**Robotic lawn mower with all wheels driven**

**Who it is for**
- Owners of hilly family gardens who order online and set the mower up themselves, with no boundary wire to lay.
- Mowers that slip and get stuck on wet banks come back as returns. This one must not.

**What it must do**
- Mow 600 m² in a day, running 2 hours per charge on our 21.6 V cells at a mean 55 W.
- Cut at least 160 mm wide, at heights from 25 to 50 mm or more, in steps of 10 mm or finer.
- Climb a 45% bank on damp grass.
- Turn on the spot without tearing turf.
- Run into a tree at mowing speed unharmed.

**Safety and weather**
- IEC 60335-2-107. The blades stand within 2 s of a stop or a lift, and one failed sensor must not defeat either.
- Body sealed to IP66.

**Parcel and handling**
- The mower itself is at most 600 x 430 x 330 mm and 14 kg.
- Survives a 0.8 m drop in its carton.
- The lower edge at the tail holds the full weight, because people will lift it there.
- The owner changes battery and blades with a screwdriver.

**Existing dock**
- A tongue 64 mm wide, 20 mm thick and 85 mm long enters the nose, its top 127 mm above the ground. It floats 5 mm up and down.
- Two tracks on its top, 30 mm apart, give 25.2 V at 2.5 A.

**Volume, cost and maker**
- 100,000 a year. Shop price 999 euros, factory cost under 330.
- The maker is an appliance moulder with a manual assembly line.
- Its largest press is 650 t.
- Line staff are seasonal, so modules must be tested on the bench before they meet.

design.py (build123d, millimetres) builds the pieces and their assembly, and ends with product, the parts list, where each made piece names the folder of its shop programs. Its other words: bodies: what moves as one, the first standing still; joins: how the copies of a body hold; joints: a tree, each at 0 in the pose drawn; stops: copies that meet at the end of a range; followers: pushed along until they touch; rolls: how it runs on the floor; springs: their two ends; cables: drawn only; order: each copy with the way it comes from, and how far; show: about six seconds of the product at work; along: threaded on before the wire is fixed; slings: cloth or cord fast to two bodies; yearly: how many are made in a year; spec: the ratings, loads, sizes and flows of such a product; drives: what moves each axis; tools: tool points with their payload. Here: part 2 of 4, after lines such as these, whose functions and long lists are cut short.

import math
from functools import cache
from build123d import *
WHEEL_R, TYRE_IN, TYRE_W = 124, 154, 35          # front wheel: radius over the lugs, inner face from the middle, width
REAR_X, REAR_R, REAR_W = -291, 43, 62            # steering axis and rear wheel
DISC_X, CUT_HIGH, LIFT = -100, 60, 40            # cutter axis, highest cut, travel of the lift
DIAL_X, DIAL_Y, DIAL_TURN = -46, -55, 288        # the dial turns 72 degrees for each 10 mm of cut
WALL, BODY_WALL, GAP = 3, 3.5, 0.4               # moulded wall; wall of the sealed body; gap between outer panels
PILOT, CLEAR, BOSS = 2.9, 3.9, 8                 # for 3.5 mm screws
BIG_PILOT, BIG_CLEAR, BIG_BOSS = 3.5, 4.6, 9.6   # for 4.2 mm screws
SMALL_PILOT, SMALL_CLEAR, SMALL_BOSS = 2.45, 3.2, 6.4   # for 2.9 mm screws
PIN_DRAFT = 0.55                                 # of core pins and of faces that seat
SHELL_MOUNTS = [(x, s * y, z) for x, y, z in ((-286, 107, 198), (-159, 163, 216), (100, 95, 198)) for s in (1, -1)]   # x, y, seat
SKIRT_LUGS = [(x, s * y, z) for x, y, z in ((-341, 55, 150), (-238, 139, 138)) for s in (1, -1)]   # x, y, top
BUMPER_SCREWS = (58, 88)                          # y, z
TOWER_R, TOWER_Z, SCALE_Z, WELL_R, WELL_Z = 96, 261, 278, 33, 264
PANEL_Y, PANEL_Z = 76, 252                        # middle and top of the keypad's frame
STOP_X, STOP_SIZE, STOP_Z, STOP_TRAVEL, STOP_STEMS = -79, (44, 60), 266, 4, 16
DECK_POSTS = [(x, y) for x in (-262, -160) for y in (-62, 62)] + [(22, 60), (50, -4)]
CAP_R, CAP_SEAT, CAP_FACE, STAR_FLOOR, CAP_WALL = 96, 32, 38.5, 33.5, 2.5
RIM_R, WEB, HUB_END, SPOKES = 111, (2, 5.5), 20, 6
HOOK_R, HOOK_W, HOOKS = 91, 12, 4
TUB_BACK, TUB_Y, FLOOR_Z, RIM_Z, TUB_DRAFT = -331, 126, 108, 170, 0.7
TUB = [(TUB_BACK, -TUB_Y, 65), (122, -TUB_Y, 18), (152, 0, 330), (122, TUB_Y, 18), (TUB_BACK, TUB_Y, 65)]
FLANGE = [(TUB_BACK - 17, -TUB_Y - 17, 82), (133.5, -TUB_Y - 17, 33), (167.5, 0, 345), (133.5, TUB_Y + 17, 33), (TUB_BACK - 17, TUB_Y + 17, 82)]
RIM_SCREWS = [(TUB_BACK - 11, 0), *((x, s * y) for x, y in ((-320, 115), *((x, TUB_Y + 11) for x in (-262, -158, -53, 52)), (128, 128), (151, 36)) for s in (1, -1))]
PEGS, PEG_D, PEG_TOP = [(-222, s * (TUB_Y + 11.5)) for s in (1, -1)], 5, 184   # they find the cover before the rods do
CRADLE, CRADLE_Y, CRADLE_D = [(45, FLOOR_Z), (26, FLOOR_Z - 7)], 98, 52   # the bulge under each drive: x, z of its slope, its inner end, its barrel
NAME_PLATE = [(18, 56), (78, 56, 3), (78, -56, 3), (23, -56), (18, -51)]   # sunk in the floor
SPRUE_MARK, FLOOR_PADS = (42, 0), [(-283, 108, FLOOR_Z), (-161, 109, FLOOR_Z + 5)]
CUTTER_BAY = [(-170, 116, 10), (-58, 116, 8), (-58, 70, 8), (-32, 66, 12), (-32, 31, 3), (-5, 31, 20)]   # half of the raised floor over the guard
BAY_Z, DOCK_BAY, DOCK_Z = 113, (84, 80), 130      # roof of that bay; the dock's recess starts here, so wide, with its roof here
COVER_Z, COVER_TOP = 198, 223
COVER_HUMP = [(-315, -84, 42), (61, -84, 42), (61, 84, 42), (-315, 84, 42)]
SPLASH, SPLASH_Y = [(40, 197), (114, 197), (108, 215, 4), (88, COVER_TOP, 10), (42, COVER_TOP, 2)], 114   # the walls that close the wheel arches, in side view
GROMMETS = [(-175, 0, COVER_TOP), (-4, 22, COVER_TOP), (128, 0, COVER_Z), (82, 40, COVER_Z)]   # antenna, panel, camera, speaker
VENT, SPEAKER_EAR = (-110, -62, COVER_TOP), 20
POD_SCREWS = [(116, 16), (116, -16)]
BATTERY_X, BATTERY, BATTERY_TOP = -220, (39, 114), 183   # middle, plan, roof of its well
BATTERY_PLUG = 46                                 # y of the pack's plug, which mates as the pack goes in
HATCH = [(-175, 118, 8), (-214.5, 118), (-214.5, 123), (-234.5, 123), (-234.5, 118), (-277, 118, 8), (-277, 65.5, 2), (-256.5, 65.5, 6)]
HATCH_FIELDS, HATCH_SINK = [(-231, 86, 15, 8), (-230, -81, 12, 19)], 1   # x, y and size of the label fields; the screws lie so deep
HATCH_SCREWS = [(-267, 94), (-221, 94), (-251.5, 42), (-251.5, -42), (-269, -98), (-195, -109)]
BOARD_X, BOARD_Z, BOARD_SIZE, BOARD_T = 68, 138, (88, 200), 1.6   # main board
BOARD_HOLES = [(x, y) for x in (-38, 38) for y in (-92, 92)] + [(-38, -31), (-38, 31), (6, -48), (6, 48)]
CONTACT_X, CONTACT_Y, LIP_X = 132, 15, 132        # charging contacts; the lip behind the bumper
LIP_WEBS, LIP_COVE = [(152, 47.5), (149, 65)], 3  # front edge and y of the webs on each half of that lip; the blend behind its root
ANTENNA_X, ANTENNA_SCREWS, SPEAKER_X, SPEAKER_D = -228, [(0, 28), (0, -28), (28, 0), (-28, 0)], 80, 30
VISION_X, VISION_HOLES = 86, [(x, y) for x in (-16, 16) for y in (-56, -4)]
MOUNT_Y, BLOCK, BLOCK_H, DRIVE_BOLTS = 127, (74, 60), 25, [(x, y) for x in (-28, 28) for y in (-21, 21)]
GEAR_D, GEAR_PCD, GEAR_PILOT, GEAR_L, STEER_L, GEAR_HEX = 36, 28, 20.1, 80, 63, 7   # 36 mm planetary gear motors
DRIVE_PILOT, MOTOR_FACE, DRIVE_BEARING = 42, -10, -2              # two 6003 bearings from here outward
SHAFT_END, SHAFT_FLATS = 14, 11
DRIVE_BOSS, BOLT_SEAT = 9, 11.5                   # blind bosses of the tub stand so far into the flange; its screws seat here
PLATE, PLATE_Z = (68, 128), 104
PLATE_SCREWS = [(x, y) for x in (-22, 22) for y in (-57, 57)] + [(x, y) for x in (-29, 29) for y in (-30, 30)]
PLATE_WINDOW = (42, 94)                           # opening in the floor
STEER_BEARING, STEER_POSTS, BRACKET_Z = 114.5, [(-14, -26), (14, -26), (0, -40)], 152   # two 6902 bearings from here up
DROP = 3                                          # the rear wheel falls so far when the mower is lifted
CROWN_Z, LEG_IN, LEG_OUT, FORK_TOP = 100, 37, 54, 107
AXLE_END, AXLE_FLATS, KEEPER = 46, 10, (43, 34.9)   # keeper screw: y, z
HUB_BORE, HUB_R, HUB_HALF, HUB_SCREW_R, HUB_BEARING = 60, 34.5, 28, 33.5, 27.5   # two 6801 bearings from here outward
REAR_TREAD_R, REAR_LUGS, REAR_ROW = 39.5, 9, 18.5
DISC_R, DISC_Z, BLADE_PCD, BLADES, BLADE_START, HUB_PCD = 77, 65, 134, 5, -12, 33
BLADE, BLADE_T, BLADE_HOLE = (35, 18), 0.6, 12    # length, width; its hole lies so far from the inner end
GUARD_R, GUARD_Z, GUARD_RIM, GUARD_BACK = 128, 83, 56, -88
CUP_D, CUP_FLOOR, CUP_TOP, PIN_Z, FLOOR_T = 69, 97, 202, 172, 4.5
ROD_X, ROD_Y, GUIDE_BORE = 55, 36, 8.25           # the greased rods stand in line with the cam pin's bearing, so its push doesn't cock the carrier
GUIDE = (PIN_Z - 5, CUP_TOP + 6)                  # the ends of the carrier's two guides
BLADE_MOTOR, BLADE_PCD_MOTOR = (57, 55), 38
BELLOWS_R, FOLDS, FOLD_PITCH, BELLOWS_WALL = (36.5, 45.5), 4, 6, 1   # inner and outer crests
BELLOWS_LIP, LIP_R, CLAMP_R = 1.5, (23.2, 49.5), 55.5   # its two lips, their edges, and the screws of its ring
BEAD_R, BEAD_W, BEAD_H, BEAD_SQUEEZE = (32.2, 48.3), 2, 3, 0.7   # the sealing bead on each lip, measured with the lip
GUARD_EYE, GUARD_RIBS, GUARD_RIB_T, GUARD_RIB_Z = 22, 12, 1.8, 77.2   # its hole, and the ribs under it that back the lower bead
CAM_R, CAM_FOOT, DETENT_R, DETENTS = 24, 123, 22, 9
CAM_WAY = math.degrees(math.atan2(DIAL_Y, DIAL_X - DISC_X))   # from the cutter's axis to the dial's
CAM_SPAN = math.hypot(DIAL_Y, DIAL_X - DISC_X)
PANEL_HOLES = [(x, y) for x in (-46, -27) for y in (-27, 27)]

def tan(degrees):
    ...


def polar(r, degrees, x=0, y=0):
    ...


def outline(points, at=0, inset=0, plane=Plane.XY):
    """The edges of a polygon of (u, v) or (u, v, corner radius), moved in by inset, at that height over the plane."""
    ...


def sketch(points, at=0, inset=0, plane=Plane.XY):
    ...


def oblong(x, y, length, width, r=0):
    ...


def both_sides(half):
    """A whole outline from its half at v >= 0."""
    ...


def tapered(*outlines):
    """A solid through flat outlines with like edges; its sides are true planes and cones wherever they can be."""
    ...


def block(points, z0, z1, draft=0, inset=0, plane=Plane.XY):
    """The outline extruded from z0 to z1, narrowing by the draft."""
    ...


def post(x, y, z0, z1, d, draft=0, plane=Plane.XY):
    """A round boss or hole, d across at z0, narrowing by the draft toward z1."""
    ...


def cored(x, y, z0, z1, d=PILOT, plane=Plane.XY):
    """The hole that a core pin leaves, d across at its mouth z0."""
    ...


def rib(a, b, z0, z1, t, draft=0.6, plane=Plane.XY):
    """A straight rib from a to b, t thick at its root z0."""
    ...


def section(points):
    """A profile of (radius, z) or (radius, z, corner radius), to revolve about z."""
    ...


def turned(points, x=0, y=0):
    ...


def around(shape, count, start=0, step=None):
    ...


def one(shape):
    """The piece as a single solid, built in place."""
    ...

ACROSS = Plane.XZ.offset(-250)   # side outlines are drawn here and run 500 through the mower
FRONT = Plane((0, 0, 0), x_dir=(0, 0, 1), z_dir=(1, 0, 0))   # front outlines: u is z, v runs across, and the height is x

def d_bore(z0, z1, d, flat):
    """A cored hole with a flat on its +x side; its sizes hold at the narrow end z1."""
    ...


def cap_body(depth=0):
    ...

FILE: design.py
def make_wheel_cap():
    tip = WEB[0] - 4
    hook = [(HOOK_R - 2.4, CAP_SEAT + 1.5), (HOOK_R + 0.2, CAP_SEAT + 1.5), (HOOK_R - 0.1, WEB[0] - 0.05), (HOOK_R + 0.7, WEB[0] - 0.05), (HOOK_R + 0.7, WEB[0] - 0.8), (HOOK_R - 0.8, tip), (HOOK_R - 2, tip)]
    with BuildPart() as cap:
        add(cap_body())
        add(cap_body(CAP_WALL), mode=Mode.SUBTRACT)
        add(around(block(hook, -HOOK_W, HOOK_W, plane=Plane.XZ) & block(oblong(HOOK_R, 0, 12, HOOK_W + 0.7), CAP_SEAT + 1.5, tip, 0.6), HOOKS))
    return one(cap.part)


# ---------------------------------------------------------------- Tub, cover and hatch
RODS = [polar(math.hypot(ROD_X, ROD_Y), CAM_WAY + s * math.degrees(math.atan2(ROD_Y, ROD_X)), DISC_X) for s in (1, -1)]
ROD_FOOT, ROD_L, ROD_SOCKET = BAY_Z + 4, 100, 8.35
CLAMP_SCREWS = [polar(CLAMP_R, CAM_WAY + 60 * k) for k in range(6)]
POCKET_Z = 93
FLOOR_RIBS = [(-182, -1, -182, 124), (-233, 61, -233, 124), (-292, 76, -292, 118), (-326, 76, -182, 76), (50, -1, 50, 124), (92, 42, 92, 124), (50, 70, 132, 70), (50, 18, 82, 18), (50, 108, 123, 108)]   # of each side

LOOM_Z, LEFT_LOOMS = 160, [(96, 4), (104, 3), (111, 2.5)]   # y and diameter of the cables along the left wall
RIGHT_LOOMS = [(100, 4.5), (109, 2.5)]
COMBS = [(-205, 1, LEFT_LOOMS), (-75, 1, LEFT_LOOMS), (-205, -1, RIGHT_LOOMS[1:]), (-75, -1, RIGHT_LOOMS)]   # x, side and cables


def socket_hole(x, y, z0, z1, d, lead):
    """A cored hole for a rod or shaft, with a lead-in at its mouth z0."""
    return cored(x, y, z0, z1, d) + post(x, y, z0, z0 + math.copysign(lead * 2, z1 - z0), d + 2 * lead, 35)


def comb(x, side, cables):
    """A rib on the side wall whose slots grip the cables."""
    slots = [block([(side * (y + u * (d / 2 - 0.15 + lean)), z) for u, z, lean in ((-1, LOOM_Z - 3, 0), (1, LOOM_Z - 3, 0), (1, LOOM_Z + 7, 0.12), (-1, LOOM_Z + 7, 0.12))], x - 3, x + 3, plane=Plane.YZ) for y, d in cables]
    return (rib((x, side * 89), (x, side * TUB_Y), FLOOR_Z, LOOM_Z + 6, 3.2) & tub_body(BODY_WALL / 2)) - slots


@cache
def tub_body(depth=0):
    """The tub's outer form, or the form that lies so much inside it."""
    lean = (RIM_Z - FLOOR_Z) * tan(TUB_DRAFT)
    rows = [(RIM_Z + depth, depth), (FLOOR_Z + 2.5 + depth * 0.8, depth + lean), (FLOOR_Z + depth, depth * 0.8 + lean + 2.5)]
    body = tapered(*(outline(TUB, z, inset) for z, inset in rows))
    for s in (1, -1):
        ends = -s * (CRADLE_Y + depth), -s * (TUB_Y - 1 - depth * 0.75)
        slope = [*CRADLE, *((-x, z) for x, z in CRADLE[::-1]), (-CRADLE[0][0], WHEEL_R), (CRADLE[0][0], WHEEL_R)]
        trough = post(0, WHEEL_R, -s * (33 + depth), -s * 104, GEAR_D + 8 - 2 * depth, plane=Plane.XZ)
        body = body.fuse(block(slope, *ends, 0, depth, Plane.XZ)).fuse(post(0, WHEEL_R, *ends, CRADLE_D - 2 * depth, plane=Plane.XZ)).fuse(trough)
        if depth:
            body = body.fuse(block(oblong(0, s * (MOUNT_Y - 14), BLOCK[0] + 20, 28, 4), RIM_Z + depth, FLOOR_Z + depth, TUB_DRAFT, depth))
    return one(body - block(both_sides(CUTTER_BAY), FLOOR_Z - 1, BAY_Z + depth, 20, -depth * 1.2)
               - block(oblong(DOCK_BAY[0] + 50, 0, 100, DOCK_BAY[1], 10), FLOOR_Z - 1, DOCK_Z + depth, 4, -depth))


def battery_well(depth=0):
    return block(oblong(BATTERY_X, 0, BATTERY[0] + 3, BATTERY[1] + 3, 3), FLOOR_Z + (depth or -1), BATTERY_TOP + depth, 0.65, -depth)


def inside_bosses():
    """x, y, underside of the floor and top of the blind bosses that take screws from below."""
    return [*((x, y, FLOOR_Z, FLOOR_Z + 14) for x, y in HATCH_SCREWS + [(REAR_X + x, y) for x, y in PLATE_SCREWS]), *((DISC_X + x, y, BAY_Z, CAM_FOOT - 0.5) for x, y in CLAMP_SCREWS)]


def front_lip(side):
    line = [(LIP_X, 45), (LIP_X, 64), (121, 100)]
    def level(z, cove=0):
        plan = [(x - cove * (x == LIP_X), side * y) for x, y in line] + [(x + WALL, side * y) for x, y in line[::-1]]
        return outline(plan, z, (FLOOR_Z + 2 - z) * tan(0.5) - 0.35)
    return tapered(level(FLOOR_Z + 2, LIP_COVE + 2), level(FLOOR_Z - LIP_COVE), level(75)) - block([(110, 70), (131, 70), (128, 89), (110, 91)], 0, 500, plane=ACROSS)


def lip_web(x, y, root):
    """It runs from the lip up the front wall to the flange, and takes a knock on the bumper into them."""
    foot, knee = BUMPER_SCREWS[1] - 10, (LIP_X + 9, BUMPER_SCREWS[1] + 2)
    side = [(LIP_X + 1, foot), (LIP_X + WALL + 1.5, foot), knee, (x - 0.6, FLOOR_Z), (x, root), (LIP_X + 1, root)]
    return block(side, -y - 2, -y + 2, plane=Plane.XZ) & rib((LIP_X - 1, y), (x + 2, y), root, foot, BODY_WALL, PIN_DRAFT)


def tail_grip(root, foot):
    """The ribs of the carrying grip under the tail, and the rails that join their ends."""
    rail, corner, centre = TUB_BACK - 15.7, TUB[0][2], (TUB_BACK + TUB[0][2], TUB_Y - TUB[0][2])
    ribs = [rib((TUB_BACK + 2, y), (rail, y), root, foot, 2.4) for y in range(-42, 43, 12)] + [rib((rail, -43.5), (rail, 43.5), root, foot - 0.5, 2)]
    bow = Solid.revolve(section([(corner + 11.8, root), (corner + 14.2, root), (corner + 14, foot - 0.5), (corner + 12, foot - 0.5)]), 29, Axis.Z)
    for s in (1, -1):
        ribs += [rib(polar(corner - 2, s * a, centre[0], s * centre[1]), polar(corner + 13, s * a, centre[0], s * centre[1]), root, foot, 2.4) for a in (150, 163, 176)]
        ribs.append(Pos(centre[0], s * centre[1]) * Rot(0, 0, s * 163 - 14.5) * bow)
    return ribs


def rim_rib(x, y, root, foot, t=2):
    """From a boss under the rim to the wall."""
    wall = Wire(outline(TUB, 0, 2)).closest_points(Vertex(x, y, 0))[0]
    return rib((x, y), (wall.X, wall.Y), root, foot, t)


def drive_seat(side, top):
    """The flat that a drive's flange lies on, and its four blind bosses."""
    plate = tapered(*(outline(oblong(0, side * (MOUNT_Y - thick / 2), BLOCK[0] + more, thick), z) for z, thick, more in ((POCKET_Z, BODY_WALL, 6), (top, BODY_WALL + 1.2, 8))))
    return [plate, *(post(x, WHEEL_R + z, -side * MOUNT_Y, -side * (MOUNT_Y + DRIVE_BOSS), BIG_BOSS, 1.5, Plane.XZ) for x, z in DRIVE_BOLTS)]


def make_tub():
    flange, posts, contacts = RIM_Z - 2 * WALL, [(BOARD_X + x, y) for x, y in BOARD_HOLES], (CONTACT_Y, -CONTACT_Y)
    with BuildPart() as tub:
        add(tub_body())
        add([block(FLANGE, flange + WALL, flange, 2), block(TUB, flange + 1, RIM_Z, 0, -6.4) - block(TUB, flange, RIM_Z, 0, -4), *drive_seat(1, flange + 1), *drive_seat(-1, flange + 1)])
        add([*(post(x, y, RIM_Z, flange - 4, BOSS + 1.4, 1) for x, y in RIM_SCREWS), *(post(x, y, flange + 1, z, BOSS, 0.6) for x, y, z in SKIRT_LUGS),
             *(rim_rib(x, y, flange + 1, flange - 3.5) for x, y in RIM_SCREWS), *tail_grip(flange + 1, 152), front_lip(1), front_lip(-1),
             *(rim_rib(x, y, flange + 1, z + 0.5, 2.6) for x, y, z in SKIRT_LUGS), *(lip_web(x, s * y, flange + 1) for x, y in LIP_WEBS for s in (1, -1)),
             *(turned([(0, flange + 1), (PEG_D / 2 + 0.1, flange + 1), (PEG_D / 2, RIM_Z + BODY_WALL), (1.1, PEG_TOP), (0, PEG_TOP)], x, y) for x, y in PEGS),
             *(rib((DOCK_BAY[0] + 6, y + v), (CONTACT_X + 7, y + v), DOCK_Z + 1, DOCK_Z - 1.5, 1.6) for y in contacts for v in (-4.5, 4.5))])
        add(tub_body(BODY_WALL), mode=Mode.SUBTRACT)
        add([battery_well(BODY_WALL), *(post(x, y, floor + 2, z, BOSS, 1) for x, y, floor, z in inside_bosses()),
             *(post(x, y, FLOOR_Z + 2, BOARD_Z, SMALL_BOSS + 0.6, 0.6) for x, y in posts), *(post(x, y, BAY_Z + 2, GUIDE[0] - LIFT - 0.5, 14.4, 1) for x, y in RODS),
             post(DIAL_X, DIAL_Y, BAY_Z + 2, CAM_FOOT - 1, 14.4, 1)])
        add([rib((x0, s * y0), (x1, s * y1), FLOOR_Z + 2, FLOOR_Z + 19, 2.4) for x0, y0, x1, y1 in FLOOR_RIBS for s in (1, -1)])
        add([comb(*place) for place in COMBS])
        add([battery_well(), seal_groove(HATCH_SEAL, FLOOR_Z + HATCH_GLAND), block(oblong(REAR_X, 0, *PLATE_WINDOW, 6), FLOOR_Z - 1, FLOOR_Z + 4), post(DISC_X, 0, BAY_Z - 1, BAY_Z + BODY_WALL + 1, CUP_D + 2, 1),
             post(BATTERY_X, BATTERY_PLUG, BATTERY_TOP - 1, BATTERY_TOP + 4, 14.3), socket_hole(DIAL_X, DIAL_Y, CAM_FOOT - 1, ROD_FOOT - 0.05, 8.3, 0.8),
             *(socket_hole(x, y, GUIDE[0] - LIFT - 0.5, ROD_FOOT, ROD_SOCKET, 0.8) for x, y in RODS),
             *(cored(x, y, floor - 1, z - 1.8) for x, y, floor, z in inside_bosses()), *(cored(x, y, BOARD_Z, FLOOR_Z + BODY_WALL + 2, SMALL_PILOT) for x, y in posts),
             *(cored(x, y, flange - 5, RIM_Z, CLEAR + 0.1) for x, y in RIM_SCREWS), *(cored(x, y, z, flange) for x, y, z in SKIRT_LUGS),
             *(post(CONTACT_X, y, DOCK_Z, DOCK_Z + z, d) for y in contacts for z, d in ((4, 3.2), (0.75, 6.1))),   # with a seat for ORING 4x1
             *(block(oblong(70, y, 2 * (BUMPER_SCREWS[1] - 67.6), BIG_CLEAR, 2.2), LIP_X - 2, LIP_X + 5, plane=FRONT) for y in (BUMPER_SCREWS[0], -BUMPER_SCREWS[0])),
             *(post(0, WHEEL_R, s * (MOUNT_Y - 6), s * (MOUNT_Y + 1), DRIVE_PILOT + 0.5, plane=Plane.XZ) for s in (1, -1)),
             *(cored(x, WHEEL_R + z, s * (MOUNT_Y + DRIVE_BOSS), s * (MOUNT_Y - 1.8), BIG_PILOT, Plane.XZ) for s in (1, -1) for x, z in DRIVE_BOLTS)], mode=Mode.SUBTRACT)
        add([block(NAME_PLATE, FLOOR_Z - 1, FLOOR_Z + 0.3), post(*SPRUE_MARK, FLOOR_Z - 1, FLOOR_Z + 0.7, 12), *(block(oblong(x, y, 5, 10), z - 1, z + 0.8) for x, y, z in FLOOR_PADS),
             *(block(oblong(112, y, 7.5, 5.5, 2.6), DOCK_Z - 1, DOCK_Z + 1.2) for y in (6, -6))], mode=Mode.SUBTRACT)
    return one(tub.part)


def make_rim_gasket():
    """It lies in the groove of the tub's rim."""
    with BuildPart() as gasket:
        extrude(sketch(TUB, 0, -3.5), 3.7)
        extrude(sketch(TUB, 0, -0.7), 3.7, mode=Mode.SUBTRACT)
    return one(gasket.part)


def cover_body(depth=0):
    def tier(plan, z0, z1):
        return tapered(*(outline(plan, z, i) for z, i in ((z0 - depth, depth), (z1 - 3 - depth * 0.6, depth + 0.8), (z1 - depth, depth * 0.6 + 3.8))))
    towers = [post(x, y, RIM_Z - depth, z - depth, 18 - 2 * depth, 2) for x, y, z in SHELL_MOUNTS if z > COVER_Z]
    return Compound([one(tier(TUB, RIM_Z, COVER_Z).fuse(tier(COVER_HUMP, COVER_Z - 1, COVER_TOP))), *towers])


def wing(x, y):
    """The plate under a tower of the cover, and the ribs under it."""
    plan, side = [(x - 46, y * 0.85), (x + 22, y * 0.85), (x + 12, y * 1.09, 10), (x - 6, y * 1.09, 10)], math.copysign(1, y)
    ribs = [rib((x + u, side * (TUB_Y + 19)), (x + u - 16, side * (TUB_Y + 54)), RIM_Z + 1, RIM_Z - 2.5, 1.8, 2) for u in range(-26, 19, 11)]
    return [block(plan, RIM_Z, RIM_Z + BODY_WALL, 2), *(r & block(plan, RIM_Z + 1, RIM_Z - 3, 2, 1) for r in ribs)]


def make_cover():
    """The sealed body's lid, which carries shell, deck and camera but for its wings and splash walls."""
    wings = [(x, y) for x, y, z in SHELL_MOUNTS if z > COVER_Z]
    with BuildPart() as cover:
        add([*cover_body().solids(), block(FLANGE, RIM_Z, RIM_Z + BODY_WALL, 2)])
        add([shape for x, y in wings for shape in wing(x, y)])
        add([*(post(x, y, RIM_Z, RIM_Z + 15, BOSS + 0.6, 1) for x, y in RIM_SCREWS),
             *(rib((x + u * 0.25, y * 0.965), (x + u, math.copysign(TUB_Y - 2, y)), RIM_Z + 2, RIM_Z + 18, 2.2) for x, y in wings for u in (-22, 20))])
        add(cover_body(BODY_WALL).solids(), mode=Mode.SUBTRACT)
        add([rib((SPLASH[0][0] - 2, y), (SPLASH[1][0] + 2, y), COVER_Z - 1, COVER_TOP + 2, 2.6) & block(SPLASH, 0, 500, plane=ACROSS) for y in (SPLASH_Y, -SPLASH_Y)])
        add([*(post(x, y, COVER_TOP - 2, GUIDE[1] + 0.5, 14.4, 1) for x, y in RODS), post(DIAL_X, DIAL_Y, COVER_TOP - 2, COVER_TOP - 17, 16, 1),
             *(post(VISION_X + x, y, COVER_Z - 2, COVER_Z - 12, SMALL_BOSS, 1) for x, y in VISION_HOLES),
             *(post(SPEAKER_X, y, COVER_Z - 1, COVER_Z + 7.5, SMALL_BOSS + 0.3, 1) for y in (SPEAKER_EAR, -SPEAKER_EAR))])
        add([*(cored(x, y, RIM_Z, RIM_Z + 12.6) for x, y in RIM_SCREWS), *(socket_hole(x, y, GUIDE[1] + 0.5, ROD_FOOT + ROD_L + 0.5, ROD_SOCKET, 1.5) for x, y in RODS),
             *(post(x, y, RIM_Z, RIM_Z + BODY_WALL, PEG_D + 0.5, 1) for x, y in PEGS),
             socket_hole(DIAL_X, DIAL_Y, COVER_TOP - 17, COVER_TOP, 10.55, 1.3), *(cored(VISION_X + x, y, COVER_Z - 12, COVER_Z - BODY_WALL, SMALL_PILOT) for x, y in VISION_HOLES),
             *(post(x, y, z - BODY_WALL, z, CLEAR) for x, y, z in SHELL_MOUNTS + [(*p, COVER_TOP) for p in DECK_POSTS]),
             *(cored(SPEAKER_X, y, COVER_Z + 7.5, COVER_Z, SMALL_PILOT) for y in (SPEAKER_EAR, -SPEAKER_EAR)), *(post(ANTENNA_X + x, y, COVER_TOP - BODY_WALL, COVER_TOP, 3.4) for x, y in ANTENNA_SCREWS),
             *(post(x, y, COVER_Z - BODY_WALL, COVER_Z, SMALL_CLEAR) for x, y in POD_SCREWS), *(post(x, y, z - BODY_WALL, z, 9) for x, y, z in [*GROMMETS, VENT])], mode=Mode.SUBTRACT)
    return one(cover.part)

def hatch_hump(depth=0):
    """The back of the cutter's dome."""
    top = FLOOR_Z - 2 + depth
    dome = turned([(121 - depth, top), (120 - depth * 1.1, 80 + depth * 1.6), (116 + depth * 0.45, 80 + depth * 1.6), (110 + depth * 0.6, 96 + depth * 0.8), (90 + depth * 2, top)], DISC_X)
    return dome & block(oblong(-213, 0, 40, 140, 3), top, 70, 2, depth)


HATCH_SEAL = (BATTERY_X + 2, 0, 58.6, 155.6, 7.8)   # middle, plan and corner of its gasket
GASKET_W, GASKET_T, GASKET_GROOVE = 3.6, 1.5, 1
HATCH_GASKET_T, HATCH_GLAND = 3, 0.8   # thick, to follow the hatch's long front edge; the groove for it in the tub's floor
BATTERY_PAD, PAD_T = oblong(0, 0, 14, 60, 3), 3


def seal_groove(seal, floor=FLOOR_Z - GASKET_GROOVE):
    """The groove for a gasket, from the underside of the tub's floor to its own."""
    return block(oblong(*seal), floor, FLOOR_Z, 0, -0.4) - block(oblong(*seal), floor, FLOOR_Z, 0, GASKET_W + 0.4)


def flat_gasket(seal, thick=GASKET_T):
    with BuildPart() as gasket:
        extrude(sketch(oblong(*seal)), thick)
        extrude(sketch(oblong(*seal), 0, GASKET_W), thick, mode=Mode.SUBTRACT)
    return one(gasket.part)


def make_hatch():
    with BuildPart() as hatch:
        add([block(both_sides(HATCH), FLOOR_Z, FLOOR_Z - WALL, 1.5), hatch_hump()])
        add([hatch_hump(2.5), seal_groove(HATCH_SEAL), *(block(oblong(*field, 1), FLOOR_Z - WALL, FLOOR_Z - WALL + 0.3) for field in HATCH_FIELDS),
             *(post(x, y, FLOOR_Z - WALL, z, d) for x, y in HATCH_SCREWS for z, d in ((FLOOR_Z, CLEAR), (FLOOR_Z - WALL + HATCH_SINK, BOSS)))], mode=Mode.SUBTRACT)
    return one(hatch.part)


def make_hatch_gasket():
    return flat_gasket(HATCH_SEAL, HATCH_GASKET_T)


def make_battery_pad():
    with BuildPart() as pad:
        extrude(sketch(BATTERY_PAD), PAD_T)
    return one(pad.part)


CONTACT_T, CONTACT_W, CONTACT_BEND, CONTACT_R, CONTACT_FOOT, CONTACT_HOLE = 0.5, 7, 12, 2, 6, 3.2
CONTACT_LEGS = (11, 32, 7)   # foot, falling leg, rising tip
CONTACT_WASHER = 0.5         # a wave washer, drawn flat, keeps each lead's joint tight as the tub settles


def make_contact():
    """A charging strip, drawn free: the dock's tongue lifts it 4 mm, with 3 N. Its screw is the origin, and z = 0 the roof of the dock's recess."""
    with BuildPart() as contact:
        with BuildSketch(Plane.XZ):
            with BuildLine():
                knee = (CONTACT_FOOT - CONTACT_LEGS[0], -CONTACT_T / 2)
                low = polar(CONTACT_LEGS[1], 180 + CONTACT_BEND, *knee)
                FilletPolyline((CONTACT_FOOT, -CONTACT_T / 2), knee, low, polar(CONTACT_LEGS[2], 180 - CONTACT_BEND, *low), radius=CONTACT_R + CONTACT_T / 2)
            trace(line_width=CONTACT_T)
        extrude(amount=CONTACT_W / 2, both=True)
        add(post(0, 0, -1, 1, CONTACT_HOLE), mode=Mode.SUBTRACT)
    return one(contact.part)


# ---------------------------------------------------------------- Front drive
GEAR_SCREWS = [polar(GEAR_PCD / 2, 45 + 90 * k) for k in range(4)]
DRIVE_BORE, DRIVE_END, DRIVE_CLIP = 35, 27, DRIVE_BEARING + 20   # BEARING 6003, 17 x 35 x 10
STOCK, RING_GROOVE = 0.4, (0.6, 0.8)   # left on cast bores; depth and width of a retaining ring's groove


def drive_flange_casting():
    with BuildPart() as flange:
        add([block(oblong(0, 0, *BLOCK, 7), 0, BLOCK_H, 1), post(0, 0, 0, MOTOR_FACE, DRIVE_PILOT, 1.5)])
        add(block(oblong(0, 0, *BLOCK, 7), BLOCK_H, 4, 2, 2.6), mode=Mode.SUBTRACT)
        add([post(0, 0, 3, DRIVE_END, 43, 1), *(post(x, y, 3, BOLT_SEAT, BIG_BOSS + 5.6, 2) for x, y in DRIVE_BOLTS),
             *(rib((s * 19, 0), (s * 35.5, 0), 3, 20, 3, 1.5) for s in (1, -1)), *(rib((0, s * 19), (0, s * 28.5), 3, 20, 3, 1.5) for s in (1, -1))])
        add([post(0, 0, DRIVE_END, DRIVE_BEARING + STOCK, DRIVE_BORE - 0.5, 1.1), post(0, 0, DRIVE_BEARING + 1, MOTOR_FACE + 4, 31, 4), post(0, 0, MOTOR_FACE + 4, MOTOR_FACE, 19.5, 3),
             *(post(x, y, BOLT_SEAT, DRIVE_BOSS, BIG_CLEAR + 0.4, 4) for x, y in DRIVE_BOLTS), *(post(x, y, 0, DRIVE_BOSS + 0.1, BIG_BOSS + 0.4, 1.5) for x, y in DRIVE_BOLTS),
             turned([(22.7, 0), (25.5, 0), (25.3, 1.5), (22.9, 1.5)])], mode=Mode.SUBTRACT)   # groove for ORING 46x2
    return one(flange.part)


def make_drive_flange():
    with BuildPart() as flange:
        add(drive_flange_casting())
        r = DRIVE_BORE / 2
        revolve(section([(0, MOTOR_FACE), (GEAR_PILOT / 2, MOTOR_FACE), (GEAR_PILOT / 2, DRIVE_BEARING), (r, DRIVE_BEARING), (r, DRIVE_CLIP), (r + RING_GROOVE[0], DRIVE_CLIP), (r + RING_GROOVE[0], DRIVE_CLIP + RING_GROOVE[1]),
                         (r, DRIVE_CLIP + RING_GROOVE[1]), (r, DRIVE_END - 0.6), (r + 0.6, DRIVE_END), (0, DRIVE_END)]), mode=Mode.SUBTRACT)
        add([post(x, y, MOTOR_FACE + 4, z, d) for x, y in GEAR_SCREWS for z, d in ((MOTOR_FACE, 3.4), (DRIVE_BEARING, 6.4))], mode=Mode.SUBTRACT)
    return one(flange.part)


WHEEL_SEAT = TYRE_IN + WEB[0] - MOUNT_Y
SHAFT_TIP, SHAFT_FOOT = TYRE_IN + HUB_END - MOUNT_Y - 0.3, DRIVE_BEARING - 3
WHEEL_SHAFT = [(8, SHAFT_FOOT), (8.505, SHAFT_FOOT + 0.5), (8.505, DRIVE_CLIP), (10, DRIVE_CLIP), (10, WHEEL_SEAT - 0.6), (9.4, WHEEL_SEAT), (SHAFT_END / 2, WHEEL_SEAT),
               (SHAFT_END / 2, SHAFT_TIP - 0.8), (SHAFT_END / 2 - 0.8, SHAFT_TIP)]


def hexagon(z0, z1, across):
    return block([polar(across / math.sqrt(3), 60 * k) for k in range(6)], z0, z1)


def drilled(x, y, z0, z1, d):
    """A blind hole with the point of a 140 degree drill."""
    way = math.copysign(1, z1 - z0)
    return turned([(0, z0), (d / 2, z0), (d / 2, z1), (0, z1 + way * d / 2 * tan(20))], x, y)


def make_wheel_shaft():
    with BuildPart() as shaft:
        revolve(section([(0, SHAFT_FOOT), *WHEEL_SHAFT, (0, SHAFT_TIP)]))
        add([turned([(8.1, DRIVE_BEARING - 1.1), (9, DRIVE_BEARING - 1.1), (9, DRIVE_BEARING), (8.1, DRIVE_BEARING)]),   # groove for DIN 471 17
             drilled(0, 0, SHAFT_FOOT, SHAFT_FOOT + 13, 7), hexagon(SHAFT_FOOT, SHAFT_FOOT + 10, GEAR_HEX + 0.1),
             drilled(0, 0, SHAFT_TIP, SHAFT_TIP - 19, 5), post(0, 0, SHAFT_TIP, SHAFT_TIP - 16, 6),
             *(block(oblong(s * (SHAFT_FLATS / 2 + 5), 0, 10, 20), WHEEL_SEAT, SHAFT_TIP) for s in (1, -1))], mode=Mode.SUBTRACT)
    return one(shaft.part)


# ---------------------------------------------------------------- Steering and rear wheel
STEER_BORE, STEER_TOP = 28, STEER_BEARING + 17   # BEARING 6902, 15 x 28 x 7
SENSOR_Y, FORK_STOP_R, STOP_GROOVE = 24, 24, 1    # the fork's peg runs in a groove, and meets its stops with the wheel dropped too
SENSORS = [(SENSOR_Y, STEER_TOP + 1), (-SENSOR_Y, BRACKET_Z - 5)]   # y and seat of the angle sensor and of the lift sensor
PLATE_SEAL = (0, 0, PLATE_WINDOW[0] + 8.6, PLATE_WINDOW[1] + 8.6, 9.8)


def steering_plate_casting():
    with BuildPart() as plate:
        add([block(oblong(0, 0, *PLATE, 5), FLOOR_Z, PLATE_Z, 1.5), post(0, 0, FLOOR_Z, STEER_TOP, 36, 1)])
        add([*(post(x, y, FLOOR_Z, BRACKET_Z, 7.4, 0.8) for x, y in STEER_POSTS), *(post(0, y, FLOOR_Z, z, 7.4, 0.8) for y, z in SENSORS),
             *(rib((x * 0.55, y * 0.55 if x else -16), (x, y), FLOOR_Z, STEER_TOP - 4, 3, 1.5) for x, y in STEER_POSTS), rib((0, 16), (0, 44), FLOOR_Z, FLOOR_Z + 10, 3, 2),
             *(rib((s * 8, 14), (s * 17, 42), FLOOR_Z, FLOOR_Z + 10, 3, 2) for s in (1, -1))])
        revolve(section([(FORK_STOP_R + r, PLATE_Z + z) for r, z in ((-3.4, 0), (3.4, 0), (3.2, STOP_GROOVE), (-3.2, STOP_GROOVE))]), mode=Mode.SUBTRACT)
        add([post(*polar(FORK_STOP_R, 90 + s * 105), PLATE_Z + 2, CROWN_Z + 0.4, 5.8, 3) for s in (1, -1)])   # stops just past a quarter turn each way
        add([post(0, 0, PLATE_Z, STEER_BEARING + 14 - STOCK, STEER_BORE - 0.5, 1.2), post(0, 0, STEER_BEARING + 13, STEER_TOP, 24.4, 4),
             seal_groove(PLATE_SEAL), *(post(x, y, PLATE_Z, FLOOR_Z, 4.4, 4) for x, y in PLATE_SCREWS)], mode=Mode.SUBTRACT)
    return one(plate.part)


def tapped(x, y, z0, z1, d, core):
    """A blind tapped hole, drilled 2.5 further."""
    return post(x, y, z0, z1, d) + drilled(x, y, z0, z1 + math.copysign(2.5, z1 - z0), core)


def make_steering_plate():
    r, clip = STEER_BORE / 2, STEER_BEARING - RING_GROOVE[1]
    with BuildPart() as plate:
        add(steering_plate_casting())
        revolve(section([(0, PLATE_Z), (r + 0.6, PLATE_Z), (r, PLATE_Z + 0.6), (r, clip), (r + RING_GROOVE[0], clip), (r + RING_GROOVE[0], STEER_BEARING), (r, STEER_BEARING),
                         (r, STEER_BEARING + 14), (0, STEER_BEARING + 14)]), mode=Mode.SUBTRACT)
        add([*(tapped(x, y, BRACKET_Z, BRACKET_Z - 8, 3, 2.5) for x, y in STEER_POSTS), *(tapped(0, y, z, z - 8, 3, 2.5) for y, z in SENSORS)], mode=Mode.SUBTRACT)
    return one(plate.part)


def make_plate_gasket():
    return flat_gasket(PLATE_SEAL)


BRACKET_T, BRACKET = 1.5, [(-19.5, 19.5, 12), (-19.5, -31, 5), (-4, -46.5, 5), (4, -46.5, 5), (19.5, -31, 5), (19.5, 19.5, 12)]
BRACKET_HOLES = [(0, 0, GEAR_PILOT), *((x, y, 3.3) for x, y in GEAR_SCREWS + STEER_POSTS)]


def make_motor_bracket():
    with BuildPart() as bracket:
        extrude(sketch(BRACKET), BRACKET_T, dir=(0, 0, 1))
        add([post(x, y, 0, BRACKET_T, d) for x, y, d in BRACKET_HOLES], mode=Mode.SUBTRACT)
    return one(bracket.part)


PIVOT_FOOT, PIVOT_TOP, PIVOT_CABLE, PIVOT_CLIP, PIVOT_SOCKET = CROWN_Z - 4, BRACKET_Z - 0.8, 139, STEER_BEARING + 14 + DROP, 8
PIVOT = [(6.5, PIVOT_FOOT), (7.02, PIVOT_FOOT + 0.6), (7.02, FORK_TOP), (8.5, FORK_TOP), (9, FORK_TOP + 0.5), (9, STEER_BEARING), (7.48, STEER_BEARING), (7.48, PIVOT_TOP - 0.5), (7, PIVOT_TOP)]


def make_pivot():
    """Its foot is knurled for the fork. It slides in its bearings and on the motor's hexagon, greased, from its shoulder to its clip.."""
    with BuildPart() as pivot:
        revolve(section([(3.5, PIVOT_FOOT + 1), (4.5, PIVOT_FOOT), *PIVOT, (3.5, PIVOT_TOP)]))
        add([turned([(7.15, PIVOT_CLIP), (8, PIVOT_CLIP), (8, PIVOT_CLIP + 1.1), (7.15, PIVOT_CLIP + 1.1)]),   # groove for DIN 471 15
             hexagon(PIVOT_TOP - PIVOT_SOCKET, PIVOT_TOP, GEAR_HEX + 0.1), post(0, PIVOT_CABLE, 0, -8, 5, plane=Plane.XZ)], mode=Mode.SUBTRACT)
    return one(pivot.part)


LEG_DRAFT, LEG_FOOT, CHEEK_X, COVER_SCREW_Z = 0.7, 28, 6.8, 84
SLEEVE_Z, SLEEVE_HOLE, SLEEVE_L, WEB_OUT = 92, 6, 32, LEG_IN + 4.3   # the cable's way through the right leg
PLUG_Y, PLUG_Z, PLUG_D = -49, (58, 80), 8.6       # the hub motor's plug lies between the cheeks of that leg


def fork_casting():
    under_crown = CROWN_Z - 4
    with BuildPart() as fork:
        add([block(oblong(0, 0, 38, 2 * LEG_OUT + 1, 3), CROWN_Z, under_crown, 2), post(0, 0, CROWN_Z, FORK_TOP, 22.4, 2),
             post(0, FORK_STOP_R, CROWN_Z, PLATE_Z + STOP_GROOVE - 0.4, 5.6, 3)])
        for s in (1, -1):
            add([block(oblong(0, s * (LEG_IN + 2), 36, 4.6, 1), under_crown + 1, 60, LEG_DRAFT), block(oblong(0, s * (LEG_IN + 2), 12, 4.6), under_crown + 1, REAR_R + 5.6, LEG_DRAFT),
                 *(block(oblong(x, s * (LEG_IN + LEG_OUT - 0.3) / 2, 5.6, LEG_OUT - LEG_IN + 0.3), under_crown + 1, LEG_FOOT, LEG_DRAFT) for x in (-CHEEK_X, CHEEK_X)),
                 *(block(oblong(x, s * (LEG_IN + 8), 3.6, 14, 1), under_crown + 1, 62, LEG_DRAFT) for x in (-16, 16)),
                 rib((s * 12, -LEG_IN - 1), (s * 12, LEG_IN + 1), under_crown + 1, 90, 3.6, 2)])
        add(post(0, 0, FORK_TOP, PIVOT_FOOT, 13.4, 2.6), mode=Mode.SUBTRACT)
    return one(fork.part)


def leg_face():
    """The outer face of the right leg, at the cable cover's screws; its z points outward."""
    return Plane((0, -LEG_OUT + (CROWN_Z - 3 - COVER_SCREW_Z) * tan(LEG_DRAFT), COVER_SCREW_Z), x_dir=(1, 0, 0), z_dir=(0, -1, -tan(LEG_DRAFT)))


def make_fork():
    with BuildPart() as fork:
        add(fork_casting())
        add([post(0, 0, PIVOT_FOOT, FORK_TOP, 14), block(oblong(0, 0, AXLE_FLATS + 0.1, 120), LEG_FOOT, REAR_R + 6), post(0, SLEEVE_Z, LEG_IN - 1, LEG_IN + 5, SLEEVE_HOLE, plane=Plane.XZ),
             *(post(y, KEEPER[1], -12, 12, 4.2, plane=Plane.YZ) for y in (KEEPER[0], -KEEPER[0])),
             *(leg_face() * tapped(x, 0, 0.1, -7, 3, 2.5) for x in (-CHEEK_X, CHEEK_X))], mode=Mode.SUBTRACT)
    return one(fork.part)


def make_cable_cover():
    plan = oblong(0, -18, 24, 52, 3)
    with BuildPart() as cover:
        add([block(plan, 0, 2, 3), block(oblong(0, -25, 8, 34, 3), 2, 3.2, 30)])
        add([block(oblong(0, -25, 5, 30, 2), 0, 1.2, 20), *(post(x, 0, 0, 2, 3.3) for x in (-CHEEK_X, CHEEK_X))], mode=Mode.SUBTRACT)
    return one(cover.part)


def make_cable_sleeve():
    """A long grommet that carries the hub motor's cable over the tyre."""
    r, bead = SLEEVE_HOLE / 2, LEG_IN - 0.4 - WEB_OUT
    with BuildPart() as sleeve:
        revolve(section([(0, 1.5), (3.68, 1.5), (3.7, 0), (r, 0), (r - 0.05, bead), (r + 0.35, bead - 0.2), (r - 0.1, bead - 3), (r - 0.35, -SLEEVE_L), (0, -SLEEVE_L)]))
        add(socket_hole(0, 0, 1.5, -SLEEVE_L, 4.1, 0.5), mode=Mode.SUBTRACT)
    return one(sleeve.part)


HUB_SHOULDER = HUB_BEARING - 0.2   # the wheel floats 0.4 on its axle, so the cover's screws don't load the balls
REAR_AXLE = [(5.4, AXLE_END), (5.995, AXLE_END - 0.6), (5.995, HUB_SHOULDER), (6.9, HUB_SHOULDER), (6.9, HUB_SHOULDER - 1), (7.52, HUB_SHOULDER - 1.6)]


def make_rear_axle():
    """z runs to the right, where the cable leaves; the stator's seat is knurled."""
    with BuildPart() as axle:
        revolve(section([(0, AXLE_END), *REAR_AXLE, *((r, -z) for r, z in REAR_AXLE[::-1]), (0, -AXLE_END)]))
        add([drilled(0, 0, AXLE_END, 18, 5), post(0, 22, 0, -8, 4, plane=Plane.XZ),
             *(block(oblong(s * (AXLE_FLATS / 2 + 5), 0, 10, 20), e * (LEG_IN - 0.3), e * AXLE_END) for s in (1, -1) for e in (1, -1))], mode=Mode.SUBTRACT)
    return one(axle.part)


HUB_SCREWS = [polar(HUB_SCREW_R, 36 + 60 * k) for k in range(6)]
HUB_STACK = (-22, 18)                             # ends of the motor's laminations
HUB_END_Z, HUB_SEAT, HUB_EYE, HUB_GROOVE_R, HUB_MAGNETS = HUB_BEARING + 8.5, 20.99, 18, 28.8, HUB_STACK[0] - 1   # BEARING 6801, 12 x 21 x 5, behind a shaft seal 12 x 18 x 3
HUB_BOSS, EYE_LEAD = HUB_BEARING - 0.5, 0.5       # inner end of the bearings' bosses; lead-in for the seals
REBATE_R, REBATE_Z = HUB_R - 2, HUB_HALF - 2      # the tyre fills this rebate at the drum's mouth, and the cover traps it there


def hub_outside():
    side = HUB_HALF + 3
    drum = turned([(0, HUB_HALF), (REBATE_R - 0.1, HUB_HALF), (REBATE_R, REBATE_Z, 0.5), (HUB_R, REBATE_Z), (HUB_R - 0.7, -side, 1.5), (20, -side, 1), (13.5, -HUB_END_Z, 1), (0, -HUB_END_Z)])
    return one(drum.fuse(*(post(x, y, REBATE_Z, z, 6.4, draft) for x, y in HUB_SCREWS for z, draft in ((-HUB_HALF + 6, 0.7), (HUB_HALF, 1.5)))))


def hub_shell_casting():
    r, s = HUB_BORE / 2 - 0.3, HUB_SEAT / 2 - 0.3
    with BuildPart() as shell:
        add(hub_outside())
        revolve(section([(0, HUB_HALF), (r, HUB_HALF), (r - 1, -HUB_HALF, 1.5), (15, -HUB_HALF), (14, -HUB_BOSS), (s, -HUB_BOSS, 0.8), (s - 0.4, -HUB_BEARING - 5 + STOCK), (0, -HUB_BEARING - 5 + STOCK)]), mode=Mode.SUBTRACT)
        add(post(0, 0, -HUB_END_Z, EYE_LEAD - HUB_END_Z, HUB_EYE + 0.8, 45), mode=Mode.SUBTRACT)
    return one(shell.part)


def make_hub_shell():
    with BuildPart() as shell:
        add(hub_shell_casting())
        add([turned([(0, HUB_HALF), (HUB_BORE / 2 + 0.4, HUB_HALF), (HUB_BORE / 2, HUB_HALF - 0.4), (HUB_BORE / 2, HUB_MAGNETS), (0, HUB_MAGNETS)]), post(0, 0, -20, -HUB_BEARING - 5, HUB_SEAT), post(0, 0, -20, -HUB_END_Z, HUB_EYE),
             *(tapped(x, y, HUB_HALF, HUB_HALF - 7, 3, 2.5) for x, y in HUB_SCREWS)], mode=Mode.SUBTRACT)
    return one(shell.part)


def hub_cover_casting():
    face, s = HUB_HALF + 3, HUB_SEAT / 2 - 0.3
    with BuildPart() as cover:
        revolve(section([(0, HUB_END_Z), (13.5, HUB_END_Z, 1), (18, face + 1.5), (22, face + 1.5, 0.8), (23.5, face), (36.8, face, 0.8), (37, HUB_HALF), (29.92, HUB_HALF),
                         (29.82, HUB_HALF - 6, 0.5), (26.4, HUB_HALF - 6), (26, HUB_HALF, 1), (15, HUB_HALF), (14, HUB_BOSS), (s, HUB_BOSS, 0.8), (s - 0.4, HUB_BEARING + 5 - STOCK), (0, HUB_BEARING + 5 - STOCK)]))
        add([*(post(x, y, face, HUB_HALF, 3.6, 4) for x, y in HUB_SCREWS), post(0, 0, HUB_END_Z, HUB_END_Z - EYE_LEAD, HUB_EYE + 0.8, 45)], mode=Mode.SUBTRACT)
    return one(cover.part)


def make_hub_cover():
    with BuildPart() as cover:
        add(hub_cover_casting())
        add([post(0, 0, HUB_BOSS, HUB_BEARING + 5, HUB_SEAT), post(0, 0, HUB_HALF, HUB_END_Z, HUB_EYE),
             turned([(HUB_GROOVE_R, HUB_HALF - 4), (31, HUB_HALF - 4), (31, HUB_HALF - 2), (HUB_GROOVE_R, HUB_HALF - 2)])], mode=Mode.SUBTRACT)   # groove for ORING 57.3x1.5
    return one(cover.part)


def rear_lug(z, wide, long):
    def at(r, less):
        w, l = wide / 2 - less * 0.3, long / 2 - less
        flat = l - 6 * w / wide
        return outline([(-l, z), (-flat, z - w), (flat, z - w), (l, z), (flat, z + w), (-flat, z + w)], r, plane=Plane.YZ)
    return tapered(at(REAR_TREAD_R - 1.5, 0), at(REAR_R - 0.3, 3.4))


def make_rear_tyre():
    side = REAR_W / 2
    with BuildPart() as tyre:
        revolve(section([(30, 0), (HUB_R - 0.8, 2 - side), (HUB_R - 0.8, -side), (REAR_TREAD_R, -side, 1.2), (REAR_TREAD_R, side, 1.2), (37.3, side), (37.2, HUB_HALF), (30, HUB_HALF)]))
        add([*(lug for z in (REAR_ROW, -REAR_ROW) for lug in around(rear_lug(z, 12.5, 19), REAR_LUGS, -90 + 180 / REAR_LUGS)), *around(rear_lug(0, 15, 20), REAR_LUGS, -90)])
        revolve(section([(REAR_TREAD_R + 1, -0.9), (REAR_R + 1, -0.9), (REAR_R + 1, 0.9), (REAR_TREAD_R + 1, 0.9)]), mode=Mode.SUBTRACT)
        add(hub_outside(), mode=Mode.SUBTRACT)
    return one(tyre.part)


# ---------------------------------------------------------------- Cutter and its lift
MOTOR_SCREWS, GUARD_SCREWS = ([polar(BLADE_PCD_MOTOR / 2, first + 90 * k) for k in range(4)] for first in (45, 0))
DISC_SCREWS = [polar(HUB_PCD / 2, 120 * k) for k in range(3)]
BLADE_ANGLES = [BLADE_START + 360 / BLADES * k for k in range(BLADES)]
DISC_SEAT, BLADE_SEAT, PIN_TIP, DISC_HUB_BORE = DISC_Z + 4.5, CUT_HIGH + 0.9, CAM_SPAN - CAM_R + 4.5, 8
GUARD_TOP, HUB_TOP, SHAFT_NOSE = GUARD_Z + 2.5, GUARD_Z - 1, DISC_SEAT + 0.5   # the end screw draws the hub against the shaft's shoulder
KEY, KEY_Z, KEY_SEAT, KEYWAY = (2, 8), DISC_SEAT + 6.5, 2.8, 5   # DIN 6885 2 x 2 x 8: its middle; the floors of its seat and of the hub's keyway from the axis
DISC_CAP = CUT_HIGH + 1.3                         # underside of the disc's lobes and middle
INSERT_D, INSERT_TOP = 5.6, DISC_Z + 4            # the hole of an M4 heat-set insert, whose 6.3 knurl melts into it


def carrier_moulding():
    """The blade motor's cup."""
    r, foot, floor = CUP_D / 2, GUARD_TOP + BEAD_H - BEAD_SQUEEZE, CUP_FLOOR - FLOOR_T
    lean = lambda z: (z - PIN_Z) * tan(0.55)
    with BuildPart() as cup:
        revolve(section([(0, floor), (r - 4, floor, 1), (r - 3.8, foot), (r + lean(foot), foot, 0.5), (r, PIN_Z), (r - lean(CUP_TOP), CUP_TOP), (0, CUP_TOP)]))
        add([*(post(ROD_X, y, PIN_Z, z, 15, 0.6) for y in (ROD_Y, -ROD_Y) for z in GUIDE),
             *(rib(polar(r - 2, s * a), (ROD_X + u, s * (ROD_Y + v)), PIN_Z, CUP_TOP - 4, 3) for s in (1, -1) for a, u, v in ((18, 0, -5), (56, -4, 3))),
             *(post(x, y, floor + 1, GUARD_TOP, BOSS, 1) for x, y in GUARD_SCREWS),
             post(0, PIN_Z, r - 3, CAM_SPAN - CAM_R - 1.5, 12.4, plane=Plane.YZ), rib((r - 3, 0), (r + 13, 0), PIN_Z + 4, CUP_TOP - 8, 3)])
        revolve(section([(0, CUP_FLOOR), (r - 3.2 + lean(CUP_FLOOR), CUP_FLOOR, 1), (r - 3.2 + lean(CUP_TOP), CUP_TOP), (0, CUP_TOP)]), mode=Mode.SUBTRACT)
        revolve(section([(23.8, CUP_FLOOR), (24, CUP_FLOOR - 1.5), (26.5, CUP_FLOOR - 1.5), (26.7, CUP_FLOOR)]), mode=Mode.SUBTRACT)   # groove for ORING 48x2, round all the floor's holes
        add([*(post(ROD_X, y, PIN_Z, z, GUIDE_BORE - 1.1, -PIN_DRAFT) for y in (ROD_Y, -ROD_Y) for z in GUIDE), post(0, PIN_Z, PIN_TIP - 22, PIN_TIP, 5.95, plane=Plane.YZ),
             cored(0, 0, CUP_FLOOR, floor, 22.3), *(cored(x, y, floor, CUP_FLOOR, 4.5) for x, y in MOTOR_SCREWS), *(cored(x, y, GUARD_TOP, CUP_FLOOR) for x, y in GUARD_SCREWS)], mode=Mode.SUBTRACT)
    return one(cup.part)


def make_carrier():
    with BuildPart() as cup:
        add(carrier_moulding())
        add([post(ROD_X, y, *GUIDE, GUIDE_BORE) for y in (ROD_Y, -ROD_Y)], mode=Mode.SUBTRACT)
    return one(cup.part)


def bellows_wave():
    """The middle line of its wall at the highest cut, from the lower lip to the upper."""
    inner, outer = BELLOWS_R
    first = (GUARD_TOP + BAY_Z - (FOLDS - 0.5) * FOLD_PITCH) / 2 - 0.4
    folds = [(r, first + k * FOLD_PITCH + z) for k in range(FOLDS) for r, z in ((inner, -0.2), (outer, 0.2), (outer, FOLD_PITCH / 2 - 0.2), (inner, FOLD_PITCH / 2 + 0.2))]
    return [(inner, GUARD_TOP + 0.5), *folds, (inner, BAY_Z - 0.5)]


def bead(r, root, top):
    """A round-topped ring on a lip."""
    return turned([(r - BEAD_W / 2, root), (r + BEAD_W / 2, root), (r + BEAD_W / 2, top, 0.8), (r - BEAD_W / 2, top, 0.8)])


def make_bellows():
    """It seals the carrier to the tub, and opens to 66 of its 88 mm of wall.."""
    with BuildPart() as bellows:
        with BuildSketch(Plane.XZ):
            with BuildLine():
                FilletPolyline(*bellows_wave(), radius=1.2)
            trace(line_width=BELLOWS_WALL)
        revolve(axis=Axis.Z)
        add([ring(2 * LIP_R[0], 2 * BELLOWS_R[0] + BELLOWS_WALL, BELLOWS_LIP, GUARD_TOP), ring(2 * BELLOWS_R[0] - BELLOWS_WALL, 2 * LIP_R[1], BELLOWS_LIP, BAY_Z - BELLOWS_LIP)])
        add([bead(BEAD_R[0], GUARD_TOP, GUARD_TOP + BEAD_H), bead(BEAD_R[1], BAY_Z, BAY_Z - BEAD_H)])
    return one(bellows.part)


CLAMP_T = 2.5


def make_bellows_ring():
    """It squeezes the upper lip's bead under the tub.."""
    bore, seat, edge = BELLOWS_R[1] + 1.5, BAY_Z - BEAD_H + BEAD_SQUEEZE, LIP_R[1] + 0.5
    with BuildPart() as clamp:
        revolve(section([(bore + 0.1, seat - CLAMP_T), (edge + 1.7, seat - CLAMP_T), (edge + 2, BAY_Z - CLAMP_T), (CLAMP_R + 5, BAY_Z - CLAMP_T), (CLAMP_R + 5.05, BAY_Z), (edge + 0.1, BAY_Z), (edge, seat), (bore, seat)]))
        add([post(x, y, BAY_Z - CLAMP_T, BAY_Z, CLEAR) for x, y in CLAMP_SCREWS], mode=Mode.SUBTRACT)
    return one(clamp.part)


CAM_MID = PIN_Z - LIFT / 2 + 0.15 - CAM_FOOT


def make_cam():
    """Half of the barrel cam: two of them, face to face, leave a helical slot for the carrier's pin. Mid-travel lies on +x.."""
    def ramp(angle):
        top = PIN_Z - LIFT / 2 - CAM_FOOT + angle * LIFT / DIAL_TURN - 3.22
        lean = top * tan(0.6)
        return Rot(0, 0, angle) * section([(CAM_R - 4.1, 1), (CAM_R - 0.3, 1), (CAM_R - 0.3 - lean, top), (CAM_R - 4.1 + lean, top)]).outer_wire()
    end = DIAL_TURN / 2 + 14
    with BuildPart() as cam:
        add([post(0, 0, 0, WALL, 2 * CAM_R, 2), post(0, 0, 1, CAM_MID, 14, 0.6), Solid.make_loft([ramp(-end + end * k / 12) for k in range(25)])])
        add([d_bore(CAM_MID, 0, 8.1, 3.05), block([polar(r, s * (end - 4)) for r, s in ((12, 1), (40, 1), (40, -1), (12, -1))], 52, WALL, 0.7)], mode=Mode.SUBTRACT)
    return one(cam.part)


CAM_HEAD, DIAL_SEAL, DIAL_NECK, DIAL_TIP = CAM_FOOT + 2 * CAM_MID, COVER_TOP - 4, WELL_Z - WALL - 0.2, WELL_Z + 16
DIAL_SHAFT = [(3.5, ROD_FOOT), (4, ROD_FOOT + 0.5), (4, CAM_HEAD), (5, CAM_HEAD), (5, DIAL_NECK - 0.2), (4.8, DIAL_NECK), (4, DIAL_NECK), (4, WELL_Z), (3.85, DIAL_TIP - 0.5), (3.35, DIAL_TIP)]
CAM_TURN = CAM_WAY + 180 - DIAL_TURN / 2   # where the cams' flat points at the highest cut


def make_dial_shaft():
    """Its tip is knurled for the knob.."""
    with BuildPart() as shaft:
        revolve(section([(0, ROD_FOOT), *DIAL_SHAFT, (0, DIAL_TIP)]))
        add([turned([(4, DIAL_SEAL - 1), (6, DIAL_SEAL - 1), (6, DIAL_SEAL + 1), (4, DIAL_SEAL + 1)]),   # groove for ORING 8x1.5
             turned([(2.5, CAM_FOOT - 0.75), (6, CAM_FOOT - 0.75), (6, CAM_FOOT), (2.5, CAM_FOOT)]),   # groove for DIN6799 5, which keeps the cams on
             block(oblong(8, 0, 10, 20), ROD_FOOT, CAM_HEAD), block(oblong(8, 0, 10, 20), WELL_Z, DIAL_TIP)], mode=Mode.SUBTRACT)
    return one(shaft.part)


def guard_dome(depth=0):
    """All that lies under the guard's upper face, or under a face so much lower."""
    top = GUARD_TOP - depth
    return turned([(0, top), (119 - depth, top, 24 - depth), (123 - depth, GUARD_RIM + 2.5 - depth, 0.6 + depth), (GUARD_R + depth * 4, GUARD_RIM + 2.5 - depth), (GUARD_R + depth * 4, GUARD_RIM - depth * 4), (0, GUARD_RIM - depth * 4)])


def guard_hoop(r):
    """A round rib under the guard."""
    return post(0, 0, GUARD_Z, GUARD_RIB_Z, 2 * r + GUARD_RIB_T, 0.6) - post(0, 0, GUARD_Z, GUARD_RIB_Z, 2 * r - GUARD_RIB_T, -0.6)


def make_guard():
    inner, outer = GUARD_EYE / 2 + 1.5, BEAD_R[0]
    with BuildPart() as guard:
        add(guard_dome())
        add(guard_dome(2.5), mode=Mode.SUBTRACT)
        add(block(both_sides([(GUARD_BACK, 140), (26, 140), (32, 66, 8), (56, 42, 20)]), 50, 90), mode=Mode.INTERSECT)
        add([guard_hoop(inner), guard_hoop(outer), *around(rib((inner, 0), (outer, 0), GUARD_Z, GUARD_RIB_Z, GUARD_RIB_T), GUARD_RIBS, CAM_WAY + 180 / GUARD_RIBS)])
        add([post(0, 0, GUARD_Z, GUARD_Z + 3, GUARD_EYE), *(Rot(0, 0, CAM_WAY) * post(x, y, GUARD_Z, GUARD_Z + 3, CLEAR) for x, y in GUARD_SCREWS)], mode=Mode.SUBTRACT)
    return one(guard.part)


def disc_body(depth=0):
    """All that lies over the disc's underside, or over a face so much higher."""
    low = DISC_CAP + depth
    lobes = [post(*polar(40, a + 36), DISC_Z + 1 + depth, low, 68 - 2 * depth, 18) for a in BLADE_ANGLES]
    body = post(0, 0, DISC_Z + depth, 80, 2 * DISC_R + 8 * depth).fuse(*lobes, post(0, 0, DISC_Z + 1 + depth, low, 60))
    return body - turned([(10.2 - depth, low - 1), (42.5 + depth * 0.4, low - 1), (24 + depth * 0.3, DISC_SEAT - 2.5 + depth), (10.6 - depth, DISC_SEAT - 2.5 + depth)])


def make_disc():
    with BuildPart() as disc:
        add(disc_body())
        add(disc_body(2.5), mode=Mode.SUBTRACT)
        extrude(sketch(oblong(0, 0, 200, 200), DISC_SEAT + 0.5), 20, mode=Mode.SUBTRACT)
        add([post(*polar(BLADE_PCD / 2, a), DISC_Z + 1, z, 12, 2) for a in BLADE_ANGLES for z in (BLADE_SEAT, INSERT_TOP)])
        add(post(0, 0, DISC_CAP + 1, BLADE_SEAT, 7, 20))   # the sprue is cut off this pad
        add([*(post(*polar(BLADE_PCD / 2, a), INSERT_TOP, BLADE_SEAT, INSERT_D - 0.05) for a in BLADE_ANGLES), *(post(x, y, DISC_Z, DISC_SEAT, 4.4) for x, y in DISC_SCREWS)], mode=Mode.SUBTRACT)
    return one(disc.part)


def disc_hub_casting():
    with BuildPart() as hub:
        revolve(section([(6.3, DISC_Z), (7.7, DISC_Z), (7.85, DISC_SEAT), (21.2, DISC_SEAT), (21, DISC_SEAT + 6, 1), (8.3, DISC_SEAT + 6, 1), (8, HUB_TOP), (3.7, HUB_TOP), (3.2, DISC_SEAT), (6.15, DISC_SEAT)]))
        add(block(oblong(-25.5, 0, 10, 20), DISC_SEAT + 7, DISC_SEAT - 1, 1.5), mode=Mode.SUBTRACT)   # a flat for the gate
    return one(hub.part)


def make_disc_hub():
    with BuildPart() as hub:
        add(disc_hub_casting())
        add([post(0, 0, DISC_Z, HUB_TOP, DISC_HUB_BORE), *(post(x, y, DISC_SEAT, DISC_SEAT + 6, 4) for x, y in DISC_SCREWS),
             block(oblong(KEYWAY / 2, 0, KEYWAY, KEY[0]), DISC_SEAT, HUB_TOP)], mode=Mode.SUBTRACT)
    return one(hub.part)


BLADE_OUTLINE = both_sides([(-BLADE_HOLE, 3.5, 0.6), (-BLADE_HOLE + 6, BLADE[1] / 2, 0.6), (BLADE[0] - BLADE_HOLE, BLADE[1] / 2, 0.4)])
BLADE_BEVEL, BLADE_LAND, BLADE_EYE = 20, 0.1, 6.2


def make_blade():
    half = BLADE[1] / 2
    with BuildPart() as blade:
        extrude(sketch(BLADE_OUTLINE), BLADE_T, dir=(0, 0, 1))
        add([post(0, 0, 0, BLADE_T, BLADE_EYE),
             *(block([(s * half, BLADE_LAND), (s * half, 1), (s * (half - (1 - BLADE_LAND) / tan(BLADE_BEVEL)), 1)], -20, 30, plane=Plane.YZ) for s in (1, -1))], mode=Mode.SUBTRACT)
    return one(blade.part)

STOP_SPRING, DETENT_SPRING = (15.8, 1, STOP_Z - PANEL_Z + 2.5), (5, 0.8, 13)   # outside, wire, fitted length


def coil(outside, wire, length):
    with BuildPart() as spring:
        Cylinder(outside / 2, length, align=(Align.CENTER, Align.CENTER, Align.MIN))
        Cylinder(outside / 2 - wire, length, align=(Align.CENTER, Align.CENTER, Align.MIN), mode=Mode.SUBTRACT)
    return one(spring.part)


def make_stop_spring():
    return coil(*STOP_SPRING)


def make_detent_spring():
    return coil(*DETENT_SPRING)


# ---------------------------------------------------------------- Boards
PANEL_BOARD = both_sides([(0, 31, 2), (-70, 31, 2), (-70, 8, 2), (STOP_X - 12, 8, 2)])
LIGHT_BOARD = (68, 87)                            # this board and the panel's lie outside the sealed body, so both are varnished


def make_main_board():
    with BuildPart() as board:
        extrude(sketch(oblong(0, 0, *BOARD_SIZE, 3)), BOARD_T)
        with Locations([(x, y, BOARD_T) for x, y in BOARD_HOLES]):
            Hole(SMALL_CLEAR / 2)
    return one(board.part)


def make_panel_board():
    with BuildPart() as board:
        extrude(sketch(PANEL_BOARD), BOARD_T, dir=(0, 0, 1))
        with Locations([(x, y, BOARD_T) for x, y in PANEL_HOLES]):
            Hole(SMALL_CLEAR / 2)
    return one(board.part)
